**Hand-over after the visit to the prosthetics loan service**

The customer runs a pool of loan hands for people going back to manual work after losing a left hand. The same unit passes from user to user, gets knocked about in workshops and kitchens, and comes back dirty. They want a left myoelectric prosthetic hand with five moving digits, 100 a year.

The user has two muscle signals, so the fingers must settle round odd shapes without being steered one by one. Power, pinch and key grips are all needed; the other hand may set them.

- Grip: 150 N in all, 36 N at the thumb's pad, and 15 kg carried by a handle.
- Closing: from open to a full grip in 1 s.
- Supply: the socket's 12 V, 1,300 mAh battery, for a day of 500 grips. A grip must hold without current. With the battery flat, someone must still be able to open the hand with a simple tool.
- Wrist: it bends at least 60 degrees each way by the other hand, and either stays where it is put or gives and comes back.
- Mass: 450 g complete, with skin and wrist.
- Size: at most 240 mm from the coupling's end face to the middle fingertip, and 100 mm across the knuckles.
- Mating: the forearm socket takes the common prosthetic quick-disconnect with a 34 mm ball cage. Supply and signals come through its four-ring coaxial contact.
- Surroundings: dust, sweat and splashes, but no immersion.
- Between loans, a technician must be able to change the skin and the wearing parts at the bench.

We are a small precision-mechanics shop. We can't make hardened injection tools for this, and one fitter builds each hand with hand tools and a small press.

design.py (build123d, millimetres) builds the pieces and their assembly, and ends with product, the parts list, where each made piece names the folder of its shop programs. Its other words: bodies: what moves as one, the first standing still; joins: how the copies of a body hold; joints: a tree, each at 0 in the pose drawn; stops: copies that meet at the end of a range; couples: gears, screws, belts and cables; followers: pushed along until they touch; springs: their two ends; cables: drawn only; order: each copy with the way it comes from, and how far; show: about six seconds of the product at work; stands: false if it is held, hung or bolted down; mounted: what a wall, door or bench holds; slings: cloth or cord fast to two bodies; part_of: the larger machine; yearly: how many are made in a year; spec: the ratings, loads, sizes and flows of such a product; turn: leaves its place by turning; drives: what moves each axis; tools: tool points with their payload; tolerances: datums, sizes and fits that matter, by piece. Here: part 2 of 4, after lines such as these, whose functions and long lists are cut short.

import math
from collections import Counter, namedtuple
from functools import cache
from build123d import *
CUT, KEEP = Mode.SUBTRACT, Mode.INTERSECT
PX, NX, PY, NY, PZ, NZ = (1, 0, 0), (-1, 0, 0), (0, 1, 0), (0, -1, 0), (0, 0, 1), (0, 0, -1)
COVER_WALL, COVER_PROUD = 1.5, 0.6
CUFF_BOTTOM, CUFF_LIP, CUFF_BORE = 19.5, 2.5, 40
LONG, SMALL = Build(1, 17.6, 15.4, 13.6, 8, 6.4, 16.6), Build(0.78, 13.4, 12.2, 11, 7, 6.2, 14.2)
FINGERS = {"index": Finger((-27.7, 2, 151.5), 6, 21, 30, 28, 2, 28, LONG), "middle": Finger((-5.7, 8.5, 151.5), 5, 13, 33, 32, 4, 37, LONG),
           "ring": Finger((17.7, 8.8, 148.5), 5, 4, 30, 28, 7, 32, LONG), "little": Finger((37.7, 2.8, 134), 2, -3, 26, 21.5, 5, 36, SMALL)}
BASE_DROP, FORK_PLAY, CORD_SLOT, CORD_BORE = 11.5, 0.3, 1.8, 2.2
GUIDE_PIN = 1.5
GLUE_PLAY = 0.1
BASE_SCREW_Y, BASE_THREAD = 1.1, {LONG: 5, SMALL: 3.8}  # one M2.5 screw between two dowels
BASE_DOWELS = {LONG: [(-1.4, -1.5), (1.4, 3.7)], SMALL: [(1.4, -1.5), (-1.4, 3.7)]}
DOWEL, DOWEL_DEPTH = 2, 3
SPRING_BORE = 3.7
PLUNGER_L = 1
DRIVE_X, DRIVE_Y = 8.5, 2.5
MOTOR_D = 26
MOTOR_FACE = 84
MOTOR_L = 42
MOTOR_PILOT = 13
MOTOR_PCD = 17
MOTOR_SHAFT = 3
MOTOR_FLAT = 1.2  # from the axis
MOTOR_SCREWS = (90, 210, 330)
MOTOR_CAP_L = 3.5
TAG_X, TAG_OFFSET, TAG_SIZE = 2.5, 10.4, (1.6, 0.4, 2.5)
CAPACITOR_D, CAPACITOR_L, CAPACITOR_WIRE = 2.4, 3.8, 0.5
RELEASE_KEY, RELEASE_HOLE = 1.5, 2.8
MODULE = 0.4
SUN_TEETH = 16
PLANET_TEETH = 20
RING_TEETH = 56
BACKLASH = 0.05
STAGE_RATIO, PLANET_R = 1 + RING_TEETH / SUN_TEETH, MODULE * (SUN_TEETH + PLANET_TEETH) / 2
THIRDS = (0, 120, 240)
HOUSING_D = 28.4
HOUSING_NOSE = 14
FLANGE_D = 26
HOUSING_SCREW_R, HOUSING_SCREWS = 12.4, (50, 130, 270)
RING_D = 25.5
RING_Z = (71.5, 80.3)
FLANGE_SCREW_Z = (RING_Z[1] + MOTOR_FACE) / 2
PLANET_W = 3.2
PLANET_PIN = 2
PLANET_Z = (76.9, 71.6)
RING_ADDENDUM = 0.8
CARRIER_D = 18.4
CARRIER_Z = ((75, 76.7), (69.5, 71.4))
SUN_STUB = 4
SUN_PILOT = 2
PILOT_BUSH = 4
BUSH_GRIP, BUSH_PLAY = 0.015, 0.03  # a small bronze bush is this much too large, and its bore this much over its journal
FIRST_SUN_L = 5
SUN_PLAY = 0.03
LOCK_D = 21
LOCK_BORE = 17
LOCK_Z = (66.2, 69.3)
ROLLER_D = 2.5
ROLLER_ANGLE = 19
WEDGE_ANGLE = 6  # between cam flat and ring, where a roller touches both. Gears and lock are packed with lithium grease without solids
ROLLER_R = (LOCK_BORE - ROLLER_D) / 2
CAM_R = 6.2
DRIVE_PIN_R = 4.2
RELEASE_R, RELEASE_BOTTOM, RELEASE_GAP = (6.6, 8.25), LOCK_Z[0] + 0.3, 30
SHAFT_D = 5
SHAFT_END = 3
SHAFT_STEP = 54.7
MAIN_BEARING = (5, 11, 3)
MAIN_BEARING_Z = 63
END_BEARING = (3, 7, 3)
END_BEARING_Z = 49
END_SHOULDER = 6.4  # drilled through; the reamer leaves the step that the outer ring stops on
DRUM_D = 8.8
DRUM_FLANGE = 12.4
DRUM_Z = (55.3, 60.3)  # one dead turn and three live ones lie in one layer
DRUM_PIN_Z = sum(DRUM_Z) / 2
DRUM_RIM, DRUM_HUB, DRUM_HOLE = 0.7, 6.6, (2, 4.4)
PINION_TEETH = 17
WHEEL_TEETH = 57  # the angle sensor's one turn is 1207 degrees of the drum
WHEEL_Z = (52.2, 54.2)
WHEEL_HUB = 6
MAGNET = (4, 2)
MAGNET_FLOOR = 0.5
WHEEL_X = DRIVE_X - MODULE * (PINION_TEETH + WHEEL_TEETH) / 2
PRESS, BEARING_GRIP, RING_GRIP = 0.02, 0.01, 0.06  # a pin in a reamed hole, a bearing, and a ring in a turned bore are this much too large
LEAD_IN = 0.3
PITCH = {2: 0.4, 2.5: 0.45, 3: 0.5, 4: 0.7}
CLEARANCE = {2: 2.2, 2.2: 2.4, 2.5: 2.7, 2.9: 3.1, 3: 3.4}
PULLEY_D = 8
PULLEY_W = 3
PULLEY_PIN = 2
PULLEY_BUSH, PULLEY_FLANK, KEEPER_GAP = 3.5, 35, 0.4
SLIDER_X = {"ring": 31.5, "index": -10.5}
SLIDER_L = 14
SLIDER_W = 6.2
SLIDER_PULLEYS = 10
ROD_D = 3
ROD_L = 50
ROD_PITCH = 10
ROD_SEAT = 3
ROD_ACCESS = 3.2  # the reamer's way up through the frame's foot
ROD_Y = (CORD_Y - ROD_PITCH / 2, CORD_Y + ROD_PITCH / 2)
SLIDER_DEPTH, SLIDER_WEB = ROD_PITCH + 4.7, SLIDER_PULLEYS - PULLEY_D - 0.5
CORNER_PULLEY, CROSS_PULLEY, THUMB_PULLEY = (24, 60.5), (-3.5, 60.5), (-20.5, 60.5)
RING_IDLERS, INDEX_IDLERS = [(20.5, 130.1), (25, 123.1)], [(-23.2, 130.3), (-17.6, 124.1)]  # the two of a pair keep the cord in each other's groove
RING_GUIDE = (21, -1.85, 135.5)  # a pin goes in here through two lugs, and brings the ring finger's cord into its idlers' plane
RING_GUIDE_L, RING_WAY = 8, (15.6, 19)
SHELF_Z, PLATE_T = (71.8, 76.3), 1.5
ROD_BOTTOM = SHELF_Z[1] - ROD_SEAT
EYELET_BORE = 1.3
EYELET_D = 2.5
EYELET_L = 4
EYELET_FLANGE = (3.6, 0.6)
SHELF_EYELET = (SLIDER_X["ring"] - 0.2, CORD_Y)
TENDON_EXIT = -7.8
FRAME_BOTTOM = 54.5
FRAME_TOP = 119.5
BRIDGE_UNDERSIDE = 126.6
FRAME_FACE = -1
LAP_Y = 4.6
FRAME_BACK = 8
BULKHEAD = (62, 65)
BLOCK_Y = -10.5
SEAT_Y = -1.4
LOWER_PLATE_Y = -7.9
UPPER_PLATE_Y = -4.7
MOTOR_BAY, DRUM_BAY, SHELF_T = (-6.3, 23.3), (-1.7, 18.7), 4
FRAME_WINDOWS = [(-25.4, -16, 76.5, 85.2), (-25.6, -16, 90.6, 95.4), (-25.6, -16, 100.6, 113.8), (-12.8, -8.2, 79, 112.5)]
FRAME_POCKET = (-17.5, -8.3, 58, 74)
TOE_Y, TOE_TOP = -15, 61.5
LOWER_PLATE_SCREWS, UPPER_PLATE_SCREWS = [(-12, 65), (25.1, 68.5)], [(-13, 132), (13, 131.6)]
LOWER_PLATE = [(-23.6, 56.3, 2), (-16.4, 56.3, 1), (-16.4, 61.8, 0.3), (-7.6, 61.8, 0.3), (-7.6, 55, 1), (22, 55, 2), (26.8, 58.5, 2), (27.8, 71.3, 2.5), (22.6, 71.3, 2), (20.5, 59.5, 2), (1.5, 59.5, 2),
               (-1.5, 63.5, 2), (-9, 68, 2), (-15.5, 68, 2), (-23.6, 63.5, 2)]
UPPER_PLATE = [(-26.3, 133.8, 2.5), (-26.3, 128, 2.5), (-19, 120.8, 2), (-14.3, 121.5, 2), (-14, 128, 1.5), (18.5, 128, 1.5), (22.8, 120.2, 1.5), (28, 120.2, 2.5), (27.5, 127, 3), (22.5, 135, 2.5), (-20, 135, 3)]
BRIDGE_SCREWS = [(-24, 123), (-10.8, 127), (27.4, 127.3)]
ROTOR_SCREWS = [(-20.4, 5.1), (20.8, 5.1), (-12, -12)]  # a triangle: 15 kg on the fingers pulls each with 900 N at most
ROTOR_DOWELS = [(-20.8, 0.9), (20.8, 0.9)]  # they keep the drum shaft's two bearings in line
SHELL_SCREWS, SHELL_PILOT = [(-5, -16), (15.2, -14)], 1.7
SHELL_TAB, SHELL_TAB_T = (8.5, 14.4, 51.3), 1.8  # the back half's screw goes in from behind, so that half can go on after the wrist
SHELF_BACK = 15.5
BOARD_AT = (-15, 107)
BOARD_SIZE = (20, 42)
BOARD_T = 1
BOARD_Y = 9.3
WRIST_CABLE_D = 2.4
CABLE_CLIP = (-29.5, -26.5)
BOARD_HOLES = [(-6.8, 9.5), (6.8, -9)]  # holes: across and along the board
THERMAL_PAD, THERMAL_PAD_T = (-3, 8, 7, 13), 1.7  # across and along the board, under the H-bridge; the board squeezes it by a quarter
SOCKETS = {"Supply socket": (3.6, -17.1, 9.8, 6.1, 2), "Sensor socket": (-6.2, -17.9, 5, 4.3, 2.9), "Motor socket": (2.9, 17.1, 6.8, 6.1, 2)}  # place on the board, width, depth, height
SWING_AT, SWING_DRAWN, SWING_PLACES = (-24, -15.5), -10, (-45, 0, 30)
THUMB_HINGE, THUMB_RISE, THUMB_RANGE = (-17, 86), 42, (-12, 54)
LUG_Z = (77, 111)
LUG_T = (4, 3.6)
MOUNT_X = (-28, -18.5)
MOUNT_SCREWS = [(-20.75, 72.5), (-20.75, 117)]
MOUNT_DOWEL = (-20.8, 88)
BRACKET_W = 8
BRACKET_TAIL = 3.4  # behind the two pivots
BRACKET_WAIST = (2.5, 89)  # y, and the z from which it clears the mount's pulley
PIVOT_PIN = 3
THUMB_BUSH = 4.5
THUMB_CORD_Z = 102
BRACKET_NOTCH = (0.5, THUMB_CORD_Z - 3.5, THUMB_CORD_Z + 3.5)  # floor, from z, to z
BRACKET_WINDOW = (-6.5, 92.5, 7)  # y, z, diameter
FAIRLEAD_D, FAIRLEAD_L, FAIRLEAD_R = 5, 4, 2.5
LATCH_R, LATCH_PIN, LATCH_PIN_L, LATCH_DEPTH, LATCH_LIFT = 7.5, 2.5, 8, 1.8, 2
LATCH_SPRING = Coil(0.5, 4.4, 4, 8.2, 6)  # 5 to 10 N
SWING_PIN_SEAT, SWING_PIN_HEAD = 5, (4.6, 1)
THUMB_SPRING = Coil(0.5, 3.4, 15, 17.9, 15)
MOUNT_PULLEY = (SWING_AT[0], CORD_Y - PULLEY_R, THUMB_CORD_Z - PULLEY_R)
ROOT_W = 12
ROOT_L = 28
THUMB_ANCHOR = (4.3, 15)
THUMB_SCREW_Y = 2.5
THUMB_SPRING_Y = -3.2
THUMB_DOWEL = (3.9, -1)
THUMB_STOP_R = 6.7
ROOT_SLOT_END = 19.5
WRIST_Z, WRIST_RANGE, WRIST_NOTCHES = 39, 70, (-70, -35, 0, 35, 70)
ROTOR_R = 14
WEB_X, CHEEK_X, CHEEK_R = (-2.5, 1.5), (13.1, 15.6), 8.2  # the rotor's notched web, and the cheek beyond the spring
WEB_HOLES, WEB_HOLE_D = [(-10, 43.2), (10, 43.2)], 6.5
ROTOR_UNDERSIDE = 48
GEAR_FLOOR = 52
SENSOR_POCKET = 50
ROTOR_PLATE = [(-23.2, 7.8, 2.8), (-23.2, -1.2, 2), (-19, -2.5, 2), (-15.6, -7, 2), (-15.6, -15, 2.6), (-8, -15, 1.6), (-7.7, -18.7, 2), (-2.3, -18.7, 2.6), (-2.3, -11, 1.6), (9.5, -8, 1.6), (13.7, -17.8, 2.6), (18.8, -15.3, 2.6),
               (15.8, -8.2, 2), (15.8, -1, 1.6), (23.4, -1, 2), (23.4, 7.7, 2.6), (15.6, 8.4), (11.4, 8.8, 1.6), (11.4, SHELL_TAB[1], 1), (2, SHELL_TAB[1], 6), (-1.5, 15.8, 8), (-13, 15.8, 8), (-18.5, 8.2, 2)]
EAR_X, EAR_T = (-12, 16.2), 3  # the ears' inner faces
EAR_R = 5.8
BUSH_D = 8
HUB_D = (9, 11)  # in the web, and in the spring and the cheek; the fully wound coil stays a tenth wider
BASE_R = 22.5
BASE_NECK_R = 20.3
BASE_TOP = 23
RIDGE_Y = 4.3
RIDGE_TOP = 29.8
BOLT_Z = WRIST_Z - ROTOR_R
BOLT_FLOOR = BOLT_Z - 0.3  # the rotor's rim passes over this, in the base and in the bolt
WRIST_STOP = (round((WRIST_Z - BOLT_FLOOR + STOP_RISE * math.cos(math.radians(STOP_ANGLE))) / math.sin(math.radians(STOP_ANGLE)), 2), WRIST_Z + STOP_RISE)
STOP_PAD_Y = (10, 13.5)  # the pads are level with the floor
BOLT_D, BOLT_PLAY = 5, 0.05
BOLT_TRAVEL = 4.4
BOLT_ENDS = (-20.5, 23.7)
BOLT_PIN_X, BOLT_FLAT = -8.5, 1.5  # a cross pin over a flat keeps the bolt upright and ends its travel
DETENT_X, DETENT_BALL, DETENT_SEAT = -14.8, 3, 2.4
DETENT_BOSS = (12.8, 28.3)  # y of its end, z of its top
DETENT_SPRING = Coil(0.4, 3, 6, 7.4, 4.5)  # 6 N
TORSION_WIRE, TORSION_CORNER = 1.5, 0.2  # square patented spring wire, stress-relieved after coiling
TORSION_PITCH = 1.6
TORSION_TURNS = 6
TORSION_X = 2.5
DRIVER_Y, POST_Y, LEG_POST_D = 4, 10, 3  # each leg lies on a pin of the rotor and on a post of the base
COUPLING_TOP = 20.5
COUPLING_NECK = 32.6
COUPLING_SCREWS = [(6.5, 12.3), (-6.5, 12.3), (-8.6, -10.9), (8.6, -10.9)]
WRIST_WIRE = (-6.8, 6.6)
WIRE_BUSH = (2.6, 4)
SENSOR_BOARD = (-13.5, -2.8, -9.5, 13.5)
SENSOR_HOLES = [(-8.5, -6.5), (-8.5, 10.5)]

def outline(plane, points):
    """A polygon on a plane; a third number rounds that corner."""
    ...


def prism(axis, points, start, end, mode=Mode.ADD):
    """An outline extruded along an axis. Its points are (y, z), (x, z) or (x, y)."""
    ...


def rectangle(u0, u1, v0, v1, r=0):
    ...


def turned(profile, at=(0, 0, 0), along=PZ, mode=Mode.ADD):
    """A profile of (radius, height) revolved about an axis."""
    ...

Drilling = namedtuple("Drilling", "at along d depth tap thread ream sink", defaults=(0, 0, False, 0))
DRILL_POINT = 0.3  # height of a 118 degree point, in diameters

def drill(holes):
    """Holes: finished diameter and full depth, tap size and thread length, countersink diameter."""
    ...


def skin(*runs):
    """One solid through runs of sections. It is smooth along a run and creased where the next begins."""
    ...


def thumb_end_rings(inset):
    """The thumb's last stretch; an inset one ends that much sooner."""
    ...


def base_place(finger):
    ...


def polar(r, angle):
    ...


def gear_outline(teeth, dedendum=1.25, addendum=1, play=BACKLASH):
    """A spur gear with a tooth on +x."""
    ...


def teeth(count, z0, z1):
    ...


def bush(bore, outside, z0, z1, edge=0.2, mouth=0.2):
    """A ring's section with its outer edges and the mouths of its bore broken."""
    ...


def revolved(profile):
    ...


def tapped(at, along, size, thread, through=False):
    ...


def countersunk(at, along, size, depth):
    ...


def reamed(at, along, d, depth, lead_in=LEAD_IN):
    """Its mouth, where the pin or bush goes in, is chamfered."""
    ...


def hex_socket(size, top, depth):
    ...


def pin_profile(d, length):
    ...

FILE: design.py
# ======== Drive
def make_motor_stator():
    r, top, (w, t, h) = MOTOR_D / 2, MOTOR_FACE + MOTOR_L, TAG_SIZE
    with BuildPart() as motor:
        turned([(MOTOR_SHAFT / 2 + 0.03, MOTOR_FACE - 1), (MOTOR_PILOT / 2, MOTOR_FACE - 1), (MOTOR_PILOT / 2, MOTOR_FACE), (r, MOTOR_FACE), (r, top - MOTOR_CAP_L),
                (r - 1, top - MOTOR_CAP_L), (r - 1, top), (MOTOR_SHAFT / 2 + 0.03, top)])
        for x in (-TAG_X, TAG_X):
            prism("z", rectangle(x - w / 2, x + w / 2, -TAG_OFFSET - t / 2, -TAG_OFFSET + t / 2), top, top + h)  # solder tags
        drill([tapped((*polar(MOTOR_PCD / 2, a), MOTOR_FACE), PZ, 2, 3.5) for a in MOTOR_SCREWS])
    return motor.part


def make_motor_rotor():
    """With the battery flat, a hex key passed down between middle and ring finger turns the shaft's rear end, which frees the lock and opens the hand."""
    with BuildPart() as rotor:
        turned(rectangle(0, MOTOR_SHAFT / 2, PLANET_Z[0], MOTOR_FACE + MOTOR_L))
        hex_socket(RELEASE_KEY, MOTOR_FACE + MOTOR_L, 2)
        prism("z", rectangle(MOTOR_FLAT, 2, -2, 2), PLANET_Z[0], PLANET_Z[0] + FIRST_SUN_L, CUT)
    return rotor.part


CAPACITOR_OFFSET = math.sqrt(((MOTOR_D + CAPACITOR_WIRE) / 2) ** 2 - TAG_X ** 2)


def make_brush_capacitor():
    """One from each brush to the can keeps the sparks' noise off the leads. Its upper wire is bent over to a solder tag, and its lower one lies along the can"""
    wire, foot, bend = CAPACITOR_WIRE / 2, 0.1 - MOTOR_CAP_L, TAG_SIZE[2] / 2
    with BuildPart() as capacitor:
        turned([(0, foot), (CAPACITOR_D / 2, foot, 0.6), (CAPACITOR_D / 2, foot + CAPACITOR_L, 0.6), (0, foot + CAPACITOR_L)])
        turned(rectangle(0, wire, foot - 3, bend + 2 * wire))
        turned(rectangle(0, wire - 0.01, 0, CAPACITOR_OFFSET - TAG_OFFSET - TAG_SIZE[1] / 2), (0, 0, bend), PY)
    return capacitor.part


FLANGE_R = FLANGE_D / 2 - 0.02
FLANGE_PROFILE = [(FLANGE_R - 0.2, MOTOR_FACE), (FLANGE_R, MOTOR_FACE - 0.2), (FLANGE_R, RING_Z[1] + 0.4), (FLANGE_R - 0.4, RING_Z[1]),
                  (4, RING_Z[1]), (4, MOTOR_FACE - 1.2), (MOTOR_PILOT / 2 + 0.02, MOTOR_FACE - 1.2), (MOTOR_PILOT / 2 + 0.02, MOTOR_FACE - LEAD_IN), (MOTOR_PILOT / 2 + LEAD_IN, MOTOR_FACE)]


def flange_screws(r):
    return [((*polar(r, a), FLANGE_SCREW_Z), (*polar(-1, a), 0)) for a in HOUSING_SCREWS]


def flange_holes():
    return [*[countersunk((*polar(MOTOR_PCD / 2, a), RING_Z[1]), PZ, 2, MOTOR_FACE - RING_Z[1]) for a in MOTOR_SCREWS], *[tapped(at, way, 2, 3.5) for at, way in flange_screws(FLANGE_R)]]


def make_motor_flange():
    with BuildPart() as flange:
        turned(FLANGE_PROFILE)
        drill(flange_holes())
    return flange.part


MAIN_SEAT, END_SEAT = MAIN_BEARING[1] - BEARING_GRIP, END_BEARING[1] - BEARING_GRIP
HOUSING_BORE = [(FLANGE_D / 2 + LEAD_IN, MOTOR_FACE), (FLANGE_D / 2, MOTOR_FACE - LEAD_IN), (FLANGE_D / 2, RING_Z[1]), (RING_D / 2, RING_Z[1] - 0.4), (RING_D / 2, RING_Z[0]),
                (LOCK_D / 2 + 0.3, RING_Z[0]), (LOCK_D / 2, RING_Z[0] - 0.3), (LOCK_D / 2, LOCK_Z[0]), (LOCK_BORE / 2 + 0.2, LOCK_Z[0]), (LOCK_BORE / 2, LOCK_Z[0] - 0.2),
                (MAIN_SEAT / 2 + 0.3, LOCK_Z[0] - 0.2), (MAIN_SEAT / 2, LOCK_Z[0] - 0.5), (MAIN_SEAT / 2, MAIN_BEARING_Z), (4.7, MAIN_BEARING_Z), (4.7, BULKHEAD[0] + 0.2)]
HOUSING_OUTSIDE = [(HOUSING_NOSE / 2 - 0.3, BULKHEAD[0] + 0.2), (HOUSING_NOSE / 2 - 0.02, BULKHEAD[0] + 0.5), (HOUSING_NOSE / 2 - 0.02, BULKHEAD[1]),
                   (HOUSING_D / 2 - 0.5, BULKHEAD[1]), (HOUSING_D / 2, BULKHEAD[1] + 0.5), (HOUSING_D / 2, MOTOR_FACE)]


def housing_holes():
    return [*[tapped((*polar(HOUSING_SCREW_R, a), BULKHEAD[1]), PZ, 2, 3.8) for a in HOUSING_SCREWS], *[Drilling(at, way, CLEARANCE[2], 1.6) for at, way in flange_screws(HOUSING_D / 2)]]


def make_reducer_housing():
    with BuildPart() as housing:
        turned([*HOUSING_OUTSIDE, *HOUSING_BORE])
        drill(housing_holes())
    return housing.part


RING_PROFILE = bush(MODULE * (RING_TEETH - 2 * RING_ADDENDUM), RING_D + RING_GRIP, *RING_Z, 0.3, 0)


def make_ring_gear():
    with BuildPart() as gear:
        turned([(10, RING_Z[0]), *RING_PROFILE[1:-1], (10, RING_Z[1])])
        extrude(Plane.XY.offset(RING_Z[0]) * gear_outline(RING_TEETH, RING_ADDENDUM, 1.25, -BACKLASH), RING_Z[1] - RING_Z[0], mode=CUT)
    return gear.part


def make_first_sun():
    """It slips onto the shaft's flat and is bonded, since a coreless motor bears no pressing."""
    with BuildPart() as sun:
        teeth(SUN_TEETH, 0, FIRST_SUN_L)
        with BuildSketch() as bore:
            Circle((MOTOR_SHAFT + SUN_PLAY) / 2)
            split(bisect_by=Plane.YZ.offset(MOTOR_FLAT + SUN_PLAY / 2), keep=Keep.BOTTOM)
        extrude(bore.sketch, FIRST_SUN_L, mode=CUT)
    return sun.part


SUN_SHAFT = [(0, CARRIER_Z[1][0] + 0.2), (SUN_PILOT / 2 - 0.2, CARRIER_Z[1][0] + 0.2), (SUN_PILOT / 2 - 0.02, CARRIER_Z[1][0] + 0.4), (SUN_PILOT / 2 - 0.02, PLANET_Z[1] + 1),
             (SUN_STUB / 2 + PRESS, PLANET_Z[1] + 1), (SUN_STUB / 2 + PRESS, CARRIER_Z[0][1] - 0.2), (SUN_STUB / 2 - 0.2, CARRIER_Z[0][1]), (0, CARRIER_Z[0][1])]


def make_second_sun():
    with BuildPart() as sun:
        teeth(SUN_TEETH, PLANET_Z[1], CARRIER_Z[0][0])
        turned(SUN_SHAFT)
    return sun.part


@cache
def make_planet():
    with BuildPart() as planet:
        teeth(PLANET_TEETH, 0, PLANET_W)
        drill([reamed((0, 0, 0), PZ, PLANET_PIN + 0.03, PLANET_W, lead_in=0)])
    return planet.part


def carrier_holes(stage):
    z0, z1 = CARRIER_Z[stage]
    pins = [reamed((*polar(PLANET_R, a), z1), NZ, PLANET_PIN - PRESS, z1 - z0) for a in THIRDS]
    return pins + [reamed((*polar(DRIVE_PIN_R, a + 60), z0), PZ, PLANET_PIN - PRESS, z1 - z0) for a in THIRDS] * stage


CARRIER_PROFILES = bush(SUN_STUB, CARRIER_D, *CARRIER_Z[0]), bush(PILOT_BUSH, CARRIER_D, *CARRIER_Z[1])


def make_first_carrier():
    with BuildPart() as carrier:
        turned(CARRIER_PROFILES[0])
        drill(carrier_holes(0))
    return carrier.part


def make_second_carrier():
    """Its three fingers push the lock's rollers out of their wedges before its pins turn the shaft."""
    with BuildPart() as carrier:
        turned(rectangle(*RELEASE_R, RELEASE_BOTTOM, CARRIER_Z[1][0]))
        for a in THIRDS:
            prism("z", [(0, 0), polar(12, a - RELEASE_GAP), polar(12, a + RELEASE_GAP)], RELEASE_BOTTOM, CARRIER_Z[1][0], CUT)
        turned(CARRIER_PROFILES[1])
        drill(carrier_holes(1))
    return carrier.part


PILOT_BUSH_PROFILE, LOCK_RING_PROFILE = bush(SUN_PILOT + BUSH_PLAY, PILOT_BUSH + BUSH_GRIP, *CARRIER_Z[1]), bush(LOCK_BORE, LOCK_D + RING_GRIP, *LOCK_Z)


def make_pilot_bush():
    return revolved(PILOT_BUSH_PROFILE)


def make_lock_ring():
    return revolved(LOCK_RING_PROFILE)


CAM_FACE = ROLLER_R * math.cos(math.radians(WEDGE_ANGLE)) - ROLLER_D / 2
CAM_NORMALS = [a + side * (ROLLER_ANGLE - WEDGE_ANGLE) for a in THIRDS for side in (-1, 1)]
SHAFT_PROFILE = [(0, END_BEARING_Z), (SHAFT_END / 2 - 0.3, END_BEARING_Z), (SHAFT_END / 2, END_BEARING_Z + 0.3), (SHAFT_END / 2, SHAFT_STEP), (SHAFT_D / 2 - 0.3, SHAFT_STEP), (SHAFT_D / 2, SHAFT_STEP + 0.3),
                 (SHAFT_D / 2, MAIN_BEARING_Z + MAIN_BEARING[2]), (3, MAIN_BEARING_Z + MAIN_BEARING[2]), (3, LOCK_Z[0]), (CAM_R, LOCK_Z[0]), (CAM_R, LOCK_Z[1]), (0, LOCK_Z[1])]


def drum_pin_hole(width):
    return Drilling((-width / 2, 0, DRUM_PIN_Z), PX, PULLEY_PIN - PRESS, width, ream=True)


def shaft_holes():
    return [Drilling((*polar(DRIVE_PIN_R, a + 60), LOCK_Z[1]), NZ, PLANET_PIN + 0.6, 2) for a in THIRDS] + [drum_pin_hole(SHAFT_D)]


def make_output_shaft():
    """Its head is the cam of the back-drive lock."""
    with BuildPart() as shaft:
        turned(SHAFT_PROFILE)
        for a in CAM_NORMALS:
            extrude(outline(Plane.XY.offset(LOCK_Z[0]).rotated((0, 0, a)), rectangle(CAM_FACE, 8, -4, 4)), LOCK_Z[1] - LOCK_Z[0], mode=CUT)
        drill(shaft_holes())
    return shaft.part

DRUM_PROFILE = [(SHAFT_D / 2 + 0.01, SHAFT_STEP), (DRUM_FLANGE / 2, SHAFT_STEP), (DRUM_FLANGE / 2, DRUM_Z[0]),
                (DRUM_D / 2, DRUM_Z[0]), (DRUM_D / 2, DRUM_Z[1]), (DRUM_FLANGE / 2, DRUM_Z[1]), (DRUM_FLANGE / 2, DRUM_Z[1] + DRUM_RIM), (DRUM_HUB / 2, DRUM_Z[1] + DRUM_RIM),
                (DRUM_HUB / 2, MAIN_BEARING_Z), (SHAFT_D / 2 + 0.01, MAIN_BEARING_Z)]


def drum_holes():
    """The main cord's spliced eye lies round the hub, inside the housing's nose; the cord comes down through the rim, and needs no knot."""
    return [drum_pin_hole(DRUM_D), Drilling((0, DRUM_HOLE[1], DRUM_Z[1] + DRUM_RIM), NZ, DRUM_HOLE[0], DRUM_RIM + 0.5)]


def make_drum():
    with BuildPart() as drum:
        turned(DRUM_PROFILE)
        drill(drum_holes())
    return drum.part


def make_encoder_pinion():
    with BuildPart() as pinion:
        teeth(PINION_TEETH, WHEEL_Z[0], SHAFT_STEP)
        drill([reamed((0, 0, WHEEL_Z[0]), PZ, SHAFT_END - PRESS, SHAFT_STEP - WHEEL_Z[0], lead_in=0)])
    return pinion.part


WHEEL_FOOT, MAGNET_SEAT = SENSOR_POCKET + 0.2, MAGNET[0] - 0.1
MAGNET_Z = WHEEL_FOOT + MAGNET_FLOOR
WHEEL_HUB_PROFILE = rectangle(0, WHEEL_HUB / 2 - 0.07, WHEEL_FOOT, WHEEL_Z[0])


def make_encoder_wheel():
    """The magnet lies on the floor of a pocket, which the frame covers."""
    with BuildPart() as wheel:
        teeth(WHEEL_TEETH, *WHEEL_Z)
        turned(WHEEL_HUB_PROFILE)
        turned(rectangle(0, MAGNET_SEAT / 2, MAGNET_Z, WHEEL_Z[1]), mode=CUT)
    return wheel.part


def make_magnet():
    d, height = MAGNET
    return revolved([(0, 0), (d / 2 - 0.15, 0), (d / 2, 0.2), (d / 2, height - 0.2), (d / 2 - 0.15, height), (0, height)])


# ======== Frame and differential
def seat_point(finger, x, y=0, z=0):
    """A point of a finger base's underside."""
    return (base_place(finger) * Pos(x, y, z - BASE_DROP * finger.build.k)).position


def seat_z(finger, x):
    middle = seat_point(finger, 0)
    return middle.Z - (x - middle.X) * math.tan(math.radians(finger.lean))


def direction(place, way):
    return tuple(Vector((place * Pos(way)).position - place.position))


def rod_holes():
    """The back rods stand close to the frame's wall, so their holes are reamed through from below. One flat ram presses a slider's two rods, until the front one seats."""
    (front, back), (bottom, top) = ROD_Y, SHELF_Z
    return [*[reamed((x, front, top), NZ, ROD_D - PRESS, ROD_SEAT) for x in SLIDER_X.values()], Drilling((SLIDER_X["index"], back, FRAME_BOTTOM), PZ, ROD_ACCESS, bottom - FRAME_BOTTOM),
            *[reamed((x, back, bottom), PZ, ROD_D - PRESS, top - bottom, lead_in=0) for x in SLIDER_X.values()]]


def frame_holes():
    return [*rod_holes(), Drilling((*SHELF_EYELET, SHELF_Z[1]), NZ, EYELET_D, SHELF_Z[1] - SHELF_Z[0]),
            reamed((DRIVE_X, DRIVE_Y, BULKHEAD[1]), NZ, HOUSING_NOSE, BULKHEAD[1] - BULKHEAD[0]),
            *[Drilling((*(Vector(DRIVE_X, DRIVE_Y) + Vector(polar(HOUSING_SCREW_R, a))).to_tuple()[:2], BULKHEAD[0]), PZ, CLEARANCE[2], BULKHEAD[1] - BULKHEAD[0]) for a in HOUSING_SCREWS],
            *[tapped((x, y, FRAME_BOTTOM), PZ, 2.5, 6.3) for x, y in ROTOR_SCREWS[:2]], tapped((*ROTOR_SCREWS[2], FRAME_BOTTOM), PZ, 2.5, TOE_TOP - FRAME_BOTTOM, True),
            *[reamed((x, y, FRAME_BOTTOM), PZ, DOWEL - PRESS, DOWEL_DEPTH) for x, y in ROTOR_DOWELS],
            *[reamed((x, y, z), PY, PULLEY_PIN - PRESS, 2.9 - y) for (x, z), y in ((CORNER_PULLEY, SEAT_Y), (CROSS_PULLEY, UPPER_PLATE_Y + 0.1), (THUMB_PULLEY, UPPER_PLATE_Y + 0.1))],
            *[tapped((x, LOWER_PLATE_Y, z), PY, 2, 4.3) for x, z in LOWER_PLATE_SCREWS],
            *[tapped((x, FRAME_FACE, z), PY, 2.5, 5.8) for x, z in MOUNT_SCREWS], reamed((MOUNT_DOWEL[0], FRAME_FACE, MOUNT_DOWEL[1]), PY, PULLEY_PIN - PRESS, 4),
            *[countersunk((x, FRAME_BACK, z), NY, 2.5, FRAME_BACK - LAP_Y) for x, z in BRIDGE_SCREWS],
            *[tapped((x, FRAME_BACK, z), NY, 2, FRAME_BACK - (LAP_Y if x > -14 else FRAME_FACE), True) for x, z in board_screws()]]


def make_palm_frame():
    (left, right), (bay0, bay1), ring, index = MOTOR_BAY, DRUM_BAY, SLIDER_X["ring"], SLIDER_X["index"]
    body = [(-23.2, FRAME_BOTTOM), (bay0, FRAME_BOTTOM), (bay0, BULKHEAD[0], 1.6), (bay1, BULKHEAD[0], 1.6), (bay1, FRAME_BOTTOM), (23.6, FRAME_BOTTOM), (26.5, 59), (27.3, 66),
            (27.3, SHELF_Z[0], 1.6), (30.5, SHELF_Z[0]), (30.5, 130.5, 2.5), (right + 1, 130.5, 1), (right + 1, FRAME_TOP + 2, 3), (right, FRAME_TOP), (right, BULKHEAD[1], 1.6), (left, BULKHEAD[1], 1.6),
            (left, 130, 2), (-27.3, 130, 2), (-27.3, 82, 3), (-23.2, 70, 3)]
    with BuildPart() as frame:
        prism("y", body, FRAME_FACE, FRAME_BACK)
        prism("y", rectangle(-40, 40, FRAME_TOP, 140), FRAME_FACE, LAP_Y, CUT)  # the bridge laps here
        prism("y", rectangle(27.3, 40, SHELF_Z[0] - 2, 140), FRAME_FACE, LAP_Y, CUT)  # ways of the two sliders
        prism("y", [(index - 3.8, SHELF_Z[1], 1.6), (0, SHELF_Z[1]), (0, 140), (index - 3.8, 140)], FRAME_FACE, LAP_Y, CUT)
        prism("y", [(23.7, FRAME_BOTTOM - 1), (30, FRAME_BOTTOM - 1), (30, 70), (27.3, 66), (24.6, 60, 4)], 3.6, FRAME_BACK, CUT)  # clear of the shell
        prism("y", rectangle(26, ring + 2.5, *SHELF_Z), FRAME_FACE, LAP_Y)  # shelves for the guide rods
        for x in (ring, index):
            prism("y", rectangle(x - 2.5, x + 2.5, *SHELF_Z), BLOCK_Y, FRAME_FACE)
        prism("y", rectangle(1, 16, *BULKHEAD), -7, FRAME_FACE)  # bulkhead under the reducer
        prism("y", rectangle(DRIVE_X - 3.5, DRIVE_X + 3.5, *BULKHEAD), -12, FRAME_FACE)
        prism("y", rectangle(bay0, bay1, *BULKHEAD), FRAME_BACK, 14.2)
        toe, keeper = (THUMB_PULLEY[0] + PULLEY_D / 2 + KEEPER_GAP, CROSS_PULLEY[0] - PULLEY_D / 2 - KEEPER_GAP), THUMB_PULLEY[1] - PULLEY_D / 2 - KEEPER_GAP
        prism("y", rectangle(*toe, FRAME_BOTTOM, TOE_TOP), TOE_Y, FRAME_FACE)  # the toe takes the hand's bending to the wrist
        prism("y", rectangle(LOWER_PLATE_SCREWS[0][0] - 2.6, LOWER_PLATE_SCREWS[0][0] + 2.6, TOE_TOP - 2, 67.5, 1), LOWER_PLATE_Y, FRAME_FACE)  # lands for the pulley plate
        prism("y", rectangle(right, 27, 65.8, 71.2, 1.6), LOWER_PLATE_Y, FRAME_FACE)
        prism("y", rectangle(-23.2, bay0, FRAME_BOTTOM, BULKHEAD[1]), UPPER_PLATE_Y + 0.1, FRAME_FACE)  # a wall behind the pulleys and ledges under them keep a slack cord in its groove
        prism("y", rectangle(-23.2, bay0, FRAME_BOTTOM, keeper), LOWER_PLATE_Y, FRAME_FACE)
        prism("y", [(21.5, FRAME_BOTTOM), (23.6, FRAME_BOTTOM), (24.4, keeper), (21.5, keeper)], LOWER_PLATE_Y, FRAME_FACE)
        turned(rectangle(0, 2.2, SEAT_Y, FRAME_FACE), (CORNER_PULLEY[0], 0, CORNER_PULLEY[1]), PY)
        prism("y", rectangle(*FRAME_POCKET, 1.6), LAP_Y, FRAME_BACK, CUT)
        for window in FRAME_WINDOWS:
            prism("y", rectangle(*window, 1.6), FRAME_FACE, FRAME_BACK, CUT)
        drill(frame_holes())
    return frame.part


def base_screw_places():
    """Under the bridge, one to each finger."""
    return [base_place(finger) * Pos(0, BASE_SCREW_Y, -BASE_DROP * finger.build.k - SHELF_T - (finger.build is SMALL)) * Rot(180, 0, 0) for finger in FINGERS.values()]


def bridge_eyelet_place():
    """Under the little finger's shelf, in line with its tendon."""
    little = FINGERS["little"]
    return base_place(little) * Pos(0, TENDON_EXIT * little.build.k, -BASE_DROP * little.build.k - SHELF_T - 1) * Rot(180, 0, 0)


def bridge_holes():
    eyelet = bridge_eyelet_place()
    return [*[Drilling(tuple(p.position), direction(p, NZ), CLEARANCE[2.5], SHELF_T + 1.2) for p in base_screw_places()],
            *[reamed(tuple(seat_point(finger, x, y)), direction(base_place(finger), NZ), DOWEL + 0.03, SHELF_T + 0.1 + (finger.build is SMALL), 0.2) for finger in FINGERS.values() for x, y in BASE_DOWELS[finger.build]],
            *[Drilling((x, y, FRAME_TOP), PZ, ROD_D + 0.05, ROD_BOTTOM + ROD_L + 0.2 - FRAME_TOP, sink=ROD_D + 0.9) for x in SLIDER_X.values() for y in ROD_Y],
            Drilling((DRIVE_X, DRIVE_Y, BRIDGE_UNDERSIDE), PZ, RELEASE_HOLE, 13),
            Drilling(tuple(eyelet.position), direction(eyelet, NZ), EYELET_D, SHELF_T + 1.2),
            Drilling(RING_GUIDE, NX, GUIDE_PIN + 0.05, RING_GUIDE_L),
            *[reamed((x, SEAT_Y, z), PY, PULLEY_PIN - PRESS, LAP_Y - SEAT_Y) for x, z in RING_IDLERS + INDEX_IDLERS],
            *[tapped((x, UPPER_PLATE_Y, z), PY, 2, 4.3) for x, z in UPPER_PLATE_SCREWS],
            *[tapped((x, LAP_Y, z), NY, 2.5, LAP_Y - FRAME_FACE, True) for x, z in BRIDGE_SCREWS]]


def make_knuckle_bridge():
    """The frame's head, a piece of its own so that the drive drops in from above"""
    index, middle, ring, little = FINGERS.values()

    def seat(finger, x0, x1, drop=0):
        lower = drop / math.cos(math.radians(finger.lean))
        return [(x, seat_z(finger, x) - lower) for x in (x0, x1)]

    def shelf(finger, x0, x1, y0, y1, thick=SHELF_T):
        prism("y", [*seat(finger, x0, x1), *seat(finger, x1, x0, thick)], y0, y1)

    left, right = MOTOR_BAY
    web = [(-26.6, FRAME_TOP), (left, FRAME_TOP), (left, BRIDGE_UNDERSIDE, 1.6), (right - 1.5, BRIDGE_UNDERSIDE, 1.6), (right - 1.5, FRAME_TOP + 1.5), (right, FRAME_TOP), (34, FRAME_TOP), (34, seat_z(little, 34)), (33.5, 125),
           (30.5, 127), (29.8, 130.8), (24, 133), *seat(ring, 22.5, 10), *seat(middle, 0, -13), *seat(index, -22, -25), (-25, 131, 3), (-26.6, 127, 3)]
    with BuildPart() as bridge:
        prism("y", web, FRAME_FACE, LAP_Y)
        shelf(index, -33.4, -24, FRAME_FACE, 8.2)
        shelf(index, -33.4, -27.6, -2.5, FRAME_FACE)
        shelf(middle, -11.5, -2, LAP_Y, SHELF_BACK)
        shelf(ring, 12, 21.5, LAP_Y, SHELF_BACK)
        shelf(little, 31.5, 40.2, -6, 8.6, SHELF_T + 1)
        shelf(little, 40, 41, -6, LAP_Y, SHELF_T + 1)
        prism("y", rectangle(29.2, 34, FRAME_TOP, 125), BLOCK_Y, FRAME_FACE)  # blocks for the guide rods
        prism("y", rectangle(SLIDER_X["index"] - 2.5, SLIDER_X["index"] + 2.5, FRAME_TOP, 125), BLOCK_Y, FRAME_FACE)
        prism("y", rectangle(-7.3, -3.6, 120, 145), FRAME_FACE, 2, CUT)  # way of the middle finger's cord
        for x0, x1, bottom in ((RING_GUIDE[0] - RING_GUIDE_L - 1.2, RING_WAY[0], 133), (RING_WAY[1], RING_GUIDE[0], RING_GUIDE[2] - 1.15)):
            prism("y", [*seat(ring, x0, x1), (x1, bottom), (x0, bottom)], -4, FRAME_FACE)  # lugs for the ring finger's guide pin, and its cord's way
        prism("y", rectangle(*RING_WAY, 133, 145, 1.6), FRAME_FACE, 1, CUT)
        prism("y", rectangle(-2, 5, 129, 136, 1.6), FRAME_FACE, LAP_Y, CUT)
        for x, z in UPPER_PLATE_SCREWS:
            turned(rectangle(0, 2.5, UPPER_PLATE_Y, FRAME_FACE), (x, 0, z), PY)
        for x, z in RING_IDLERS + INDEX_IDLERS:
            turned(rectangle(0, 1.6, SEAT_Y, FRAME_FACE), (x, 0, z), PY)
        drill(bridge_holes())
    return bridge.part


def plate_holes(pins, screws):
    return [reamed((x, z, 0), PZ, PULLEY_PIN + 0.03, PLATE_T) for x, z in pins] + [Drilling((x, z, PLATE_T), NZ, CLEARANCE[2], PLATE_T) for x, z in screws]


LOWER_PLATE_HOLES = plate_holes((CORNER_PULLEY, CROSS_PULLEY, THUMB_PULLEY), LOWER_PLATE_SCREWS)
UPPER_PLATE_HOLES = plate_holes(RING_IDLERS + INDEX_IDLERS, UPPER_PLATE_SCREWS)


def make_lower_plate():
    with BuildPart() as plate:
        prism("z", LOWER_PLATE, 0, PLATE_T)
        drill(LOWER_PLATE_HOLES)
    return plate.part


def make_upper_plate():
    with BuildPart() as plate:
        prism("z", UPPER_PLATE, 0, PLATE_T)
        drill(UPPER_PLATE_HOLES)
    return plate.part


def slider_holes():
    """A stepped punch sets each pulley pin between the rods, which then shut it in."""
    return [*[Drilling((0, y, SLIDER_L / 2), NZ, ROD_D + 0.1, SLIDER_L) for y in (-ROD_PITCH / 2, ROD_PITCH / 2)],
            *[reamed((0, -SLIDER_DEPTH / 2, z), PY, PULLEY_PIN - PRESS, SLIDER_DEPTH) for z in (-SLIDER_PULLEYS / 2, SLIDER_PULLEYS / 2)]]


def make_slider():
    slot = PULLEY_W / 2 + 0.15
    with BuildPart() as slider:
        prism("z", rectangle(-SLIDER_W / 2, SLIDER_W / 2, -SLIDER_DEPTH / 2, SLIDER_DEPTH / 2, 2), -SLIDER_L / 2, SLIDER_L / 2)
        for side in (-1, 1):
            prism("x", rectangle(-slot, slot, *sorted((side * SLIDER_WEB / 2, side * SLIDER_L))), -SLIDER_W, SLIDER_W, CUT)
        drill(slider_holes())
    return slider.part


def eyelet_profile():
    bore, shank, flange, rim = EYELET_BORE / 2, (EYELET_D - GLUE_PLAY) / 2, EYELET_FLANGE[0] / 2, EYELET_FLANGE[1]
    return [(bore, rim - 0.4), (bore + 0.4, rim), (flange, rim), (flange, 0), (shank, 0), (shank, 0.1 - EYELET_L), (shank - 0.1, -EYELET_L), (bore + 0.2, -EYELET_L), (bore, 0.2 - EYELET_L)]


def make_cord_eyelet():
    """Polished; it lines each hole that a closing cord bears on."""
    return revolved(eyelet_profile())


# ======== Boards
BOARD_PLACE = Location(Plane((BOARD_AT[0], BOARD_Y, BOARD_AT[1]), x_dir=NX, z_dir=PY))


def board_screws():
    return [(BOARD_AT[0] - u, BOARD_AT[1] + v) for u, v in BOARD_HOLES]


def make_control_board():
    (w, h) = BOARD_SIZE
    with BuildPart() as board:
        prism("z", rectangle(-w / 2, w / 2, -h / 2, h / 2, 1), 0, BOARD_T)
        drill([Drilling((u, v, 0), PZ, CLEARANCE[2], BOARD_T) for u, v in BOARD_HOLES])
    return board.part


def make_board_carrier():
    (w, h), floor = (BOARD_SIZE[0] / 2, BOARD_SIZE[1] / 2), FRAME_BACK - BOARD_Y
    u, cable = SOCKETS["Supply socket"][0], BOARD_T + SOCKETS["Supply socket"][4] / 2
    with BuildPart() as carrier:
        prism("z", rectangle(-w - 0.2, w + 1.1, -h - 1.2, h + 1.2, 2), floor, BOARD_T - 0.1)
        prism("z", rectangle(-w - 2, w + 0.2, -h - 0.2, h + 0.2, 1), 0, BOARD_T, CUT)
        for v0, v1 in ((-h + 2, -13), (-5, THERMAL_PAD[2] - 1.8), (THERMAL_PAD[3] + 1.8, h - 2)):
            prism("z", rectangle(-w + 2, w - 2, v0, v1, 1.5), floor, 0, CUT)
        prism("z", rectangle(*(edge + 0.4 * way for edge, way in zip(THERMAL_PAD, (-1, 1, -1, 1))), 0.5), floor, 0, CUT)
        prism("z", rectangle(u - 2.3, u + 2.3, CABLE_CLIP[0], -h - 1), floor, 0)  # a clip takes the wrist cable's pull off its plug
        prism("z", rectangle(u - 2.3, u + 2.3, *CABLE_CLIP), 0, cable + 1.4)
        turned(rectangle(0, WRIST_CABLE_D / 2, *CABLE_CLIP), (u, 0, cable), PY, CUT)
        prism("z", rectangle(u - 0.9, u + 0.9, *CABLE_CLIP), cable, cable + 2, CUT)
        drill([Drilling((*hole, floor), PZ, 2.4, -floor) for hole in BOARD_HOLES])
    return carrier.part


def make_thermal_pad():
    """Soft and insulating; it leads the H-bridge's heat into the frame."""
    with BuildPart() as pad:
        prism("z", rectangle(*THERMAL_PAD), 0, THERMAL_PAD_T)
    return pad.part


def make_socket(name):
    """A keyed wire-to-board socket with its plug in; the wires leave toward -y."""
    width, depth, height = SOCKETS[name][2:]
    with BuildPart() as socket:
        prism("z", rectangle(-width / 2, width / 2, -depth / 2, depth / 2), 0, height)
        prism("z", rectangle(-width / 2 + 0.8, width / 2 - 0.8, -depth / 2 - 1.5, -depth / 2), 0.2, height - 0.3)
    return socket.part


def make_sensor_board():
    with BuildPart() as board:
        prism("z", rectangle(*SENSOR_BOARD, 1), 0, BOARD_T)
        drill([Drilling((x, y, 0), PZ, CLEARANCE[2], BOARD_T) for x, y in SENSOR_HOLES])
    return board.part


# ======== Thumb
SWING_PLACE = Pos(*SWING_AT, 0) * Rot(0, 0, SWING_DRAWN)
THUMB_PLACE = SWING_PLACE * Pos(0, *THUMB_HINGE) * Rot(90 - THUMB_RISE, 0, 0)
BRACKET_Z = (LUG_Z[0] + LUG_T[0], LUG_Z[1] - LATCH_LIFT)
SWING_SPAN = SWING_PLACES[-1] - SWING_PLACES[0]
SWING_STOP = tuple(Vector(SWING_AT) + Vector(polar((BRACKET_TAIL + PULLEY_PIN / 2) / math.cos(math.radians(SWING_SPAN / 2)), 90 + SWING_DRAWN + SWING_PLACES[0] + SWING_SPAN / 2)))[:2]
BRACKET_GUIDE = (-6, THUMB_CORD_Z - 1.3)


def mount_holes():
    x, y, z = MOUNT_PULLEY
    seats, (lower, upper) = [Vector(*SWING_AT, LUG_Z[0]) + Vector(polar(LATCH_R, SWING_DRAWN - 90 + a)) for a in SWING_PLACES], LUG_T
    return [reamed((*SWING_AT, LUG_Z[0]), PZ, PIVOT_PIN + 0.03, lower, 0.15), reamed((*SWING_AT, LUG_Z[1] + upper), NZ, PIVOT_PIN - PRESS, upper),
            *[Drilling(tuple(seat), PZ, LATCH_PIN + 0.05, lower) for seat in seats], reamed((*SWING_STOP, LUG_Z[0]), PZ, PULLEY_PIN - PRESS, lower + 1, 0.2),
            reamed((MOUNT_X[1], y, z), NX, PULLEY_PIN - PRESS, MOUNT_X[1] - MOUNT_X[0]),
            *[Drilling((x, FRAME_FACE, z), NY, CLEARANCE[2.5], 3) for x, z in MOUNT_SCREWS], Drilling((MOUNT_DOWEL[0], FRAME_FACE, MOUNT_DOWEL[1]), NY, PULLEY_PIN + 0.05, 3)]


def make_thumb_mount():
    (z0, z1), back, (x, y, z) = LUG_Z, FRAME_FACE, MOUNT_PULLEY
    side = [(back, 69.5), (back, 120), (back - 3, 120), (back - 3, z1 + 2, 1.6), (-7, z1 + 2, 2), (-10, z1 + LUG_T[1], 2), (-19, z1 + LUG_T[1], 2), (-19, z1), (-9, z1, 1.6), (-9, BRACKET_Z[0], 1.6),
            (-25.5, BRACKET_Z[0]), (-25.5, z0, 1), (back - 3, z0), (back - 3, 69.5)]
    with BuildPart() as mount:
        prism("x", side, *MOUNT_X)
        prism("x", rectangle(-22.3, -15, z0, BRACKET_Z[0]), -32.4, MOUNT_X[0])  # room for the lateral seat
        prism("x", rectangle(-20, -8, z1 + 1.4, z1 + 9, 1.6), MOUNT_X[0], SWING_AT[0] - 2.4, CUT)  # clear of the bellows
        prism("x", [(-6, 60), (0, 60), (0, z - 2.3), (-6, z - 2.3, 1.6)], -32, x + 1, CUT)  # the main cord runs up here in the open
        prism("y", rectangle(x - 1.65, x + 1.65, z - 6, z + 6, 1.6), -10, 0, CUT)
        drill(mount_holes())
    return mount.part


def bracket_holes():
    z0, z1 = BRACKET_Z
    return [reamed((0, 0, z0), PZ, PIVOT_PIN - PRESS, SWING_PIN_SEAT), reamed((0, 0, z1), NZ, PIVOT_PIN + 0.03, 4.6), reamed((0, -LATCH_R, z0), PZ, LATCH_PIN - PRESS, LATCH_PIN_L - LATCH_DEPTH),
            Drilling((0, BRACKET_NOTCH[0], THUMB_CORD_Z), NY, FAIRLEAD_D + 0.05, FAIRLEAD_L), Drilling((0, BRACKET_NOTCH[0] - FAIRLEAD_L, THUMB_CORD_Z), NY, EYELET_D, 6),
            reamed((-BRACKET_W / 2, *THUMB_HINGE), PX, THUMB_BUSH, BRACKET_W), Drilling((-BRACKET_W / 2, *BRACKET_WINDOW[:2]), PX, BRACKET_WINDOW[2], BRACKET_W),
            reamed((-BRACKET_W / 2, *BRACKET_GUIDE), PX, PULLEY_PIN - PRESS, BRACKET_W), Drilling((0, THUMB_HINGE[0] - 4, z0 - 0.8), PY, 1.2, 7)]


def make_thumb_bracket():
    (z0, z1), (y, z), (floor, *notch) = BRACKET_Z, THUMB_HINGE, BRACKET_NOTCH
    r = z - z0
    with BuildPart() as bracket:
        prism("x", [(BRACKET_TAIL, z0, 0.5), (BRACKET_TAIL, z1, 0.5), (-6.3, z1, 1.5), (-9, 99.5, 3), (y - r, z + 2.5, r), (y - r, z0, r)], -BRACKET_W / 2, BRACKET_W / 2)
        prism("x", [(y - 2, z0 + 1), (y - 2.7, z0 - 2.5, 0.5), (y + 1.5, z0 - 2.5, 0.5), (y + 1.5, z0 + 1)], -BRACKET_W / 2, BRACKET_W / 2)  # stops the open thumb and holds its return cord
        prism("x", rectangle(BRACKET_WAIST[0], BRACKET_TAIL + 3, BRACKET_WAIST[1], THUMB_CORD_Z, 1.6), -BRACKET_W / 2, BRACKET_W / 2, CUT)
        prism("x", rectangle(floor, BRACKET_TAIL + 3, *notch, 1.6), -BRACKET_W / 2, BRACKET_W / 2, CUT)  # the cord bends on the swing axis, so its pull doesn't turn the bracket
        drill(bracket_holes())
    return bracket.part


def swing_pin_profile():
    head, top = LUG_Z[0] - LATCH_SPRING.fitted, BRACKET_Z[0] + SWING_PIN_SEAT
    r, (d, t) = PIVOT_PIN / 2, SWING_PIN_HEAD
    return [(0, head - t), (d / 2 - LEAD_IN, head - t), (d / 2, head - t + LEAD_IN), (d / 2, head), (r, head), (r, top - LEAD_IN), (r - LEAD_IN, top), (0, top)]


def make_swing_pin():
    """The bracket's lower pivot. The latch spring bears on its head, and draws the bracket down into its seat."""
    return revolved(swing_pin_profile())


def make_fairlead():
    """A trumpet eyelet: the main cord bends over its flare when the thumb is swung."""
    r, bore, (rise, run) = FAIRLEAD_D / 2, EYELET_BORE / 2, polar(FAIRLEAD_R, 60)
    with BuildPart() as eyelet_:
        with BuildSketch(Plane.XZ):
            with BuildLine():
                Polyline((bore + FAIRLEAD_R - rise, 0), (r, 0), (r, -FAIRLEAD_L), (bore + LEAD_IN, -FAIRLEAD_L), (bore, LEAD_IN - FAIRLEAD_L), (bore, -run))
                TangentArc((bore, -run), (bore + FAIRLEAD_R - rise, 0), tangent=(0, 1))
            make_face()
        revolve(axis=Axis.Z)
    return eyelet_.part


THUMB_BUSH_PROFILE = bush(PIVOT_PIN + 0.03, THUMB_BUSH + PRESS, -BRACKET_W / 2, BRACKET_W / 2)


def make_thumb_bush():
    """A light press, so that its bore stays free; the root's cheeks keep it in."""
    return revolved(THUMB_BUSH_PROFILE)


def root_holes():
    return [reamed((-ROOT_W / 2, 0, 0), PX, PIVOT_PIN - PRESS, ROOT_W), *[reamed((-ROOT_W / 2, y, z), PX, PULLEY_PIN - PRESS, ROOT_W) for y, z in (THUMB_ANCHOR, (-THUMB_STOP_R, 0))],
            Drilling((0, THUMB_SCREW_Y, ROOT_L), NZ, CLEARANCE[2.9], ROOT_L - ROOT_SLOT_END), Drilling((0, THUMB_SPRING_Y, ROOT_L), NZ, 1.4, ROOT_L - ROOT_SLOT_END),
            reamed((*THUMB_DOWEL, ROOT_L), NZ, PULLEY_PIN - PRESS, 4)]


def make_thumb_root():
    slot = BRACKET_W / 2 + 0.1
    with BuildPart() as root:
        prism("x", [(4.2, -4.2, 3.8), (7.3, 14, 12), (6, ROOT_L), (-5.2, ROOT_L), (-6, 12, 30), (-9.4, -2.7, 2.3)], -ROOT_W / 2, ROOT_W / 2)
        prism("y", [(-slot, -8), (slot, -8), (slot, ROOT_SLOT_END, 1.55), (-slot, ROOT_SLOT_END, 1.55)], -10, 10, CUT)
        drill(root_holes())
    return root.part


def thumb_end_holes():
    return [Drilling((0, THUMB_SCREW_Y, ROOT_L), PZ, 2.3, 9), Drilling((*THUMB_DOWEL, ROOT_L), PZ, PULLEY_PIN + 0.1, 3.5)]


def make_thumb_end():
    with BuildPart() as thumb:
        add(THUMB_PLACE.inverse() * skin(thumb_end_rings(COVER_WALL)))
        prism("z", rectangle(-20, 20, -20, 20), 0, ROOT_L, CUT)
        end = ROOT_L + THUMB_SPRING.fitted + PLUNGER_L + 5
        turned(rectangle(0, SPRING_BORE / 2, ROOT_L, end), (0, THUMB_SPRING_Y, 0), mode=CUT)
        turned(rectangle(0, 2.2, -2, 15), (0, THUMB_SPRING_Y, end - 1.7), NY, CUT)  # the return cord is changed through this window
        drill(thumb_end_holes())
    return thumb.part


PLUNGER_PROFILE = bush(0.8, SPRING_BORE - 0.3, 0, PLUNGER_L, 0.1, 0.1)


def make_plunger():
    """The return cord is knotted behind it."""
    return revolved(PLUNGER_PROFILE)


# ======== Wrist
TORSION_END = TORSION_X + TORSION_TURNS * TORSION_PITCH
LEG_UNDERSIDE = WRIST_Z - HUB_D[1] / 2 - PRESS - TORSION_WIRE  # the legs' push holds the coil up against the hub
LEG_Z, DRIVER_Z = LEG_UNDERSIDE + TORSION_WIRE / 2, LEG_UNDERSIDE - DOWEL / 2
LEG_POSTS = [(TORSION_X + 1, -POST_Y), (TORSION_END - 1, POST_Y)]

def rotor_holes():
    top, bottom, (web0, web1), (cheek0, cheek1) = FRAME_BOTTOM, ROTOR_UNDERSIDE, WEB_X, CHEEK_X
    return [reamed((cheek1, 0, WRIST_Z), NX, HUB_D[1], cheek1 - cheek0), reamed((web1, 0, WRIST_Z), NX, HUB_D[0], web1 - web0), reamed((WHEEL_X, DRIVE_Y, GEAR_FLOOR), NZ, WHEEL_HUB, GEAR_FLOOR - SENSOR_POCKET),
            Drilling((DRIVE_X, DRIVE_Y, GEAR_FLOOR), NZ, END_SHOULDER, GEAR_FLOOR - bottom, sink=END_SEAT + 2 * LEAD_IN),
            reamed((web0, -DRIVER_Y, DRIVER_Z), PX, DOWEL - PRESS, web1 - web0), reamed((cheek1, DRIVER_Y, DRIVER_Z), NX, DOWEL - PRESS, cheek1 - cheek0, 0.2),
            *[Drilling((web0, y, z), PX, WEB_HOLE_D, web1 - web0) for y, z in WEB_HOLES],
            *[Drilling((x, y, top), NZ, CLEARANCE[2.5], top - bottom) for x, y in ROTOR_SCREWS], *[reamed((x, y, top), NZ, DOWEL + 0.03, top - bottom) for x, y in ROTOR_DOWELS],
            *[Drilling((x, y, top), NZ, CLEARANCE[2.2], top - bottom) for x, y in SHELL_SCREWS], tapped(SHELL_TAB, NY, 2, 4),
            *[tapped((x, y, bottom), PZ, 2, GEAR_FLOOR - bottom, True) for x, y in SENSOR_HOLES]]


def make_wrist_rotor():
    """The plate under the palm, which houses the encoder's wheels, and below it a fork round the spring. The bolt lies half its diameter deep in the web's notches."""
    with BuildPart() as rotor:
        flank = [(ROTOR_R - 0.3, WRIST_Z - 2.7), WRIST_STOP, (WRIST_STOP[0], ROTOR_UNDERSIDE)]
        prism("x", [*flank, *[(-y, z) for y, z in flank[::-1]]], *WEB_X)
        turned(rectangle(0, ROTOR_R, *WEB_X), (0, 0, WRIST_Z), PX)
        prism("x", rectangle(-20, 20, ROTOR_UNDERSIDE, FRAME_BOTTOM), *WEB_X, CUT)
        prism("z", ROTOR_PLATE, ROTOR_UNDERSIDE, FRAME_BOTTOM)
        for a in WRIST_NOTCHES:
            y, z = polar(ROTOR_R, a - 90)
            turned(rectangle(0, BOLT_D / 2 + 0.03, *WEB_X), (0, y, WRIST_Z + z), PX, CUT)
        prism("x", [(-CHEEK_R, ROTOR_UNDERSIDE), (-CHEEK_R, WRIST_Z - 6.5, CHEEK_R), (DRIVER_Y + 1.2, DRIVER_Z - 2.6, 1.9), (CHEEK_R, WRIST_Z - 2, 8), (CHEEK_R, ROTOR_UNDERSIDE)], *CHEEK_X)
        for x, r in ((WHEEL_X, MODULE * (WHEEL_TEETH / 2 + 1) + 0.5), (DRIVE_X, END_SEAT / 2 + 1.7)):
            turned(rectangle(0, r, GEAR_FLOOR, FRAME_BOTTOM), (x, DRIVE_Y, 0), mode=CUT)
        turned(rectangle(0, END_SEAT / 2, END_BEARING_Z, GEAR_FLOOR), (DRIVE_X, DRIVE_Y, 0), mode=CUT)
        prism("z", rectangle(SENSOR_BOARD[0] - 1.5, WEB_X[0], -3.6, 7.8, 2.6), ROTOR_UNDERSIDE, SENSOR_POCKET, CUT)
        drill(rotor_holes())
    return rotor.part


BASE_PROFILE = [(0, COUPLING_TOP), (COUPLING_NECK / 2 + 0.03, COUPLING_TOP), (COUPLING_NECK / 2 + 0.03, CUFF_BOTTOM), (BASE_NECK_R, CUFF_BOTTOM),
                (BASE_NECK_R, CUFF_BOTTOM + CUFF_LIP), (BASE_R, CUFF_BOTTOM + CUFF_LIP), (BASE_R, BASE_TOP), (0, BASE_TOP)]


EAR_FACES = (EAR_X[0] - EAR_T, EAR_X[1] + EAR_T)
BOLT_PIN_Z = BOLT_Z + BOLT_FLAT + DOWEL / 2 + 0.05
DETENT_Y = BOLT_D / 2 - 0.1 - DRILL_POINT * DETENT_SEAT + DETENT_BALL / 2 * math.hypot(1, 2 * DRILL_POINT)  # the ball in a seat with a 31 degree flank
DETENT_LIFT = round(BOLT_D / 2 + DETENT_BALL / 2 - DETENT_Y, 2)
DETENT_SPRING_Y = DETENT_Y + math.sqrt((DETENT_BALL / 2) ** 2 - (DETENT_SPRING.outer / 2 - DETENT_SPRING.wire) ** 2)


def wrist_base_holes():
    left, right = EAR_FACES
    return [reamed((right, 0, WRIST_Z), NX, BUSH_D, right - left, lead_in=0), reamed((-BASE_R, 0, BOLT_Z), PX, BOLT_D, 2 * BASE_R, lead_in=0),
            *[countersunk((x, y, BASE_TOP), NZ, 2.5, BASE_TOP - COUPLING_TOP) for x, y in COUPLING_SCREWS], reamed((*WRIST_WIRE, BASE_TOP), NZ, WIRE_BUSH[1], BASE_TOP - COUPLING_TOP, lead_in=0),
            reamed((BOLT_PIN_X, -RIDGE_Y, BOLT_PIN_Z), PY, DOWEL - PRESS, 2 * RIDGE_Y), Drilling((DETENT_X, DETENT_BOSS[0], BOLT_Z), NY, 4 - PITCH[4], DETENT_BOSS[0] - 1, 4, 5)]


def make_wrist_base():
    (left, right), (end, top), step = EAR_FACES, DETENT_BOSS, WEB_X[0] - 0.2
    ridge = [(left, EAR_R), (EAR_X[0], EAR_R), (EAR_X[0] + 1.5, RIDGE_Y, 2.6), (step, RIDGE_Y)]
    near, far = ([(x - LEG_POST_D / 2, math.copysign(RIDGE_Y, y), 2.6), (x - LEG_POST_D / 2, y), (x + LEG_POST_D / 2, y)] for x, y in LEG_POSTS)  # ribs out to the posts
    inner, outer = STOP_PAD_Y
    pad = [(near[0][0], -inner, 2.6), (WEB_X[0], -inner), (WEB_X[0], -outer), (near[-1][0], -outer)]  # the palm side's stop pad joins its post's rib
    floor = [(step, -RIDGE_Y), near[0], *pad, (near[-1][0], -RIDGE_Y, 2.6), (EAR_X[1] - 1.5, -RIDGE_Y, 2.6), (EAR_X[1], -EAR_R), (EAR_X[1], EAR_R), (far[-1][0], EAR_R, 2.6), *far[::-1], (step, RIDGE_Y)]
    with BuildPart() as base:
        turned(BASE_PROFILE)
        prism("z", [*ridge, *[(x, -y, *r) for x, y, *r in ridge[::-1]]], BASE_TOP, RIDGE_TOP)
        prism("z", floor, BASE_TOP, BOLT_FLOOR)
        prism("z", rectangle(*WEB_X, *STOP_PAD_Y), BASE_TOP, BOLT_FLOOR)
        for x in (left, EAR_X[1]):
            prism("x", [(-EAR_R, BASE_TOP), (EAR_R, BASE_TOP), (EAR_R, WRIST_Z + EAR_R, EAR_R - 0.1), (-EAR_R, WRIST_Z + EAR_R, EAR_R - 0.1)], x, x + EAR_T)
        prism("z", rectangle(2 * DETENT_X - EAR_X[0], EAR_X[0], -EAR_R, end), BASE_TOP, top)
        for x, y in LEG_POSTS:
            turned(rectangle(0, LEG_POST_D / 2, BASE_TOP, LEG_UNDERSIDE), (x, y, 0))
        drill(wrist_base_holes())
    return base.part


BOLT_FLAT_Z = (BOLT_PIN_X - DOWEL / 2, BOLT_PIN_X + DOWEL / 2 + BOLT_TRAVEL)


def bolt_profile(d):
    return [(r, z + BOLT_ENDS[0]) for r, z in pin_profile(d, BOLT_ENDS[1] - BOLT_ENDS[0])]


def bolt_holes():
    return [Drilling((0, BOLT_D / 2, DETENT_X + travel), NY, DETENT_SEAT, 0.1) for travel in (0, BOLT_TRAVEL)]
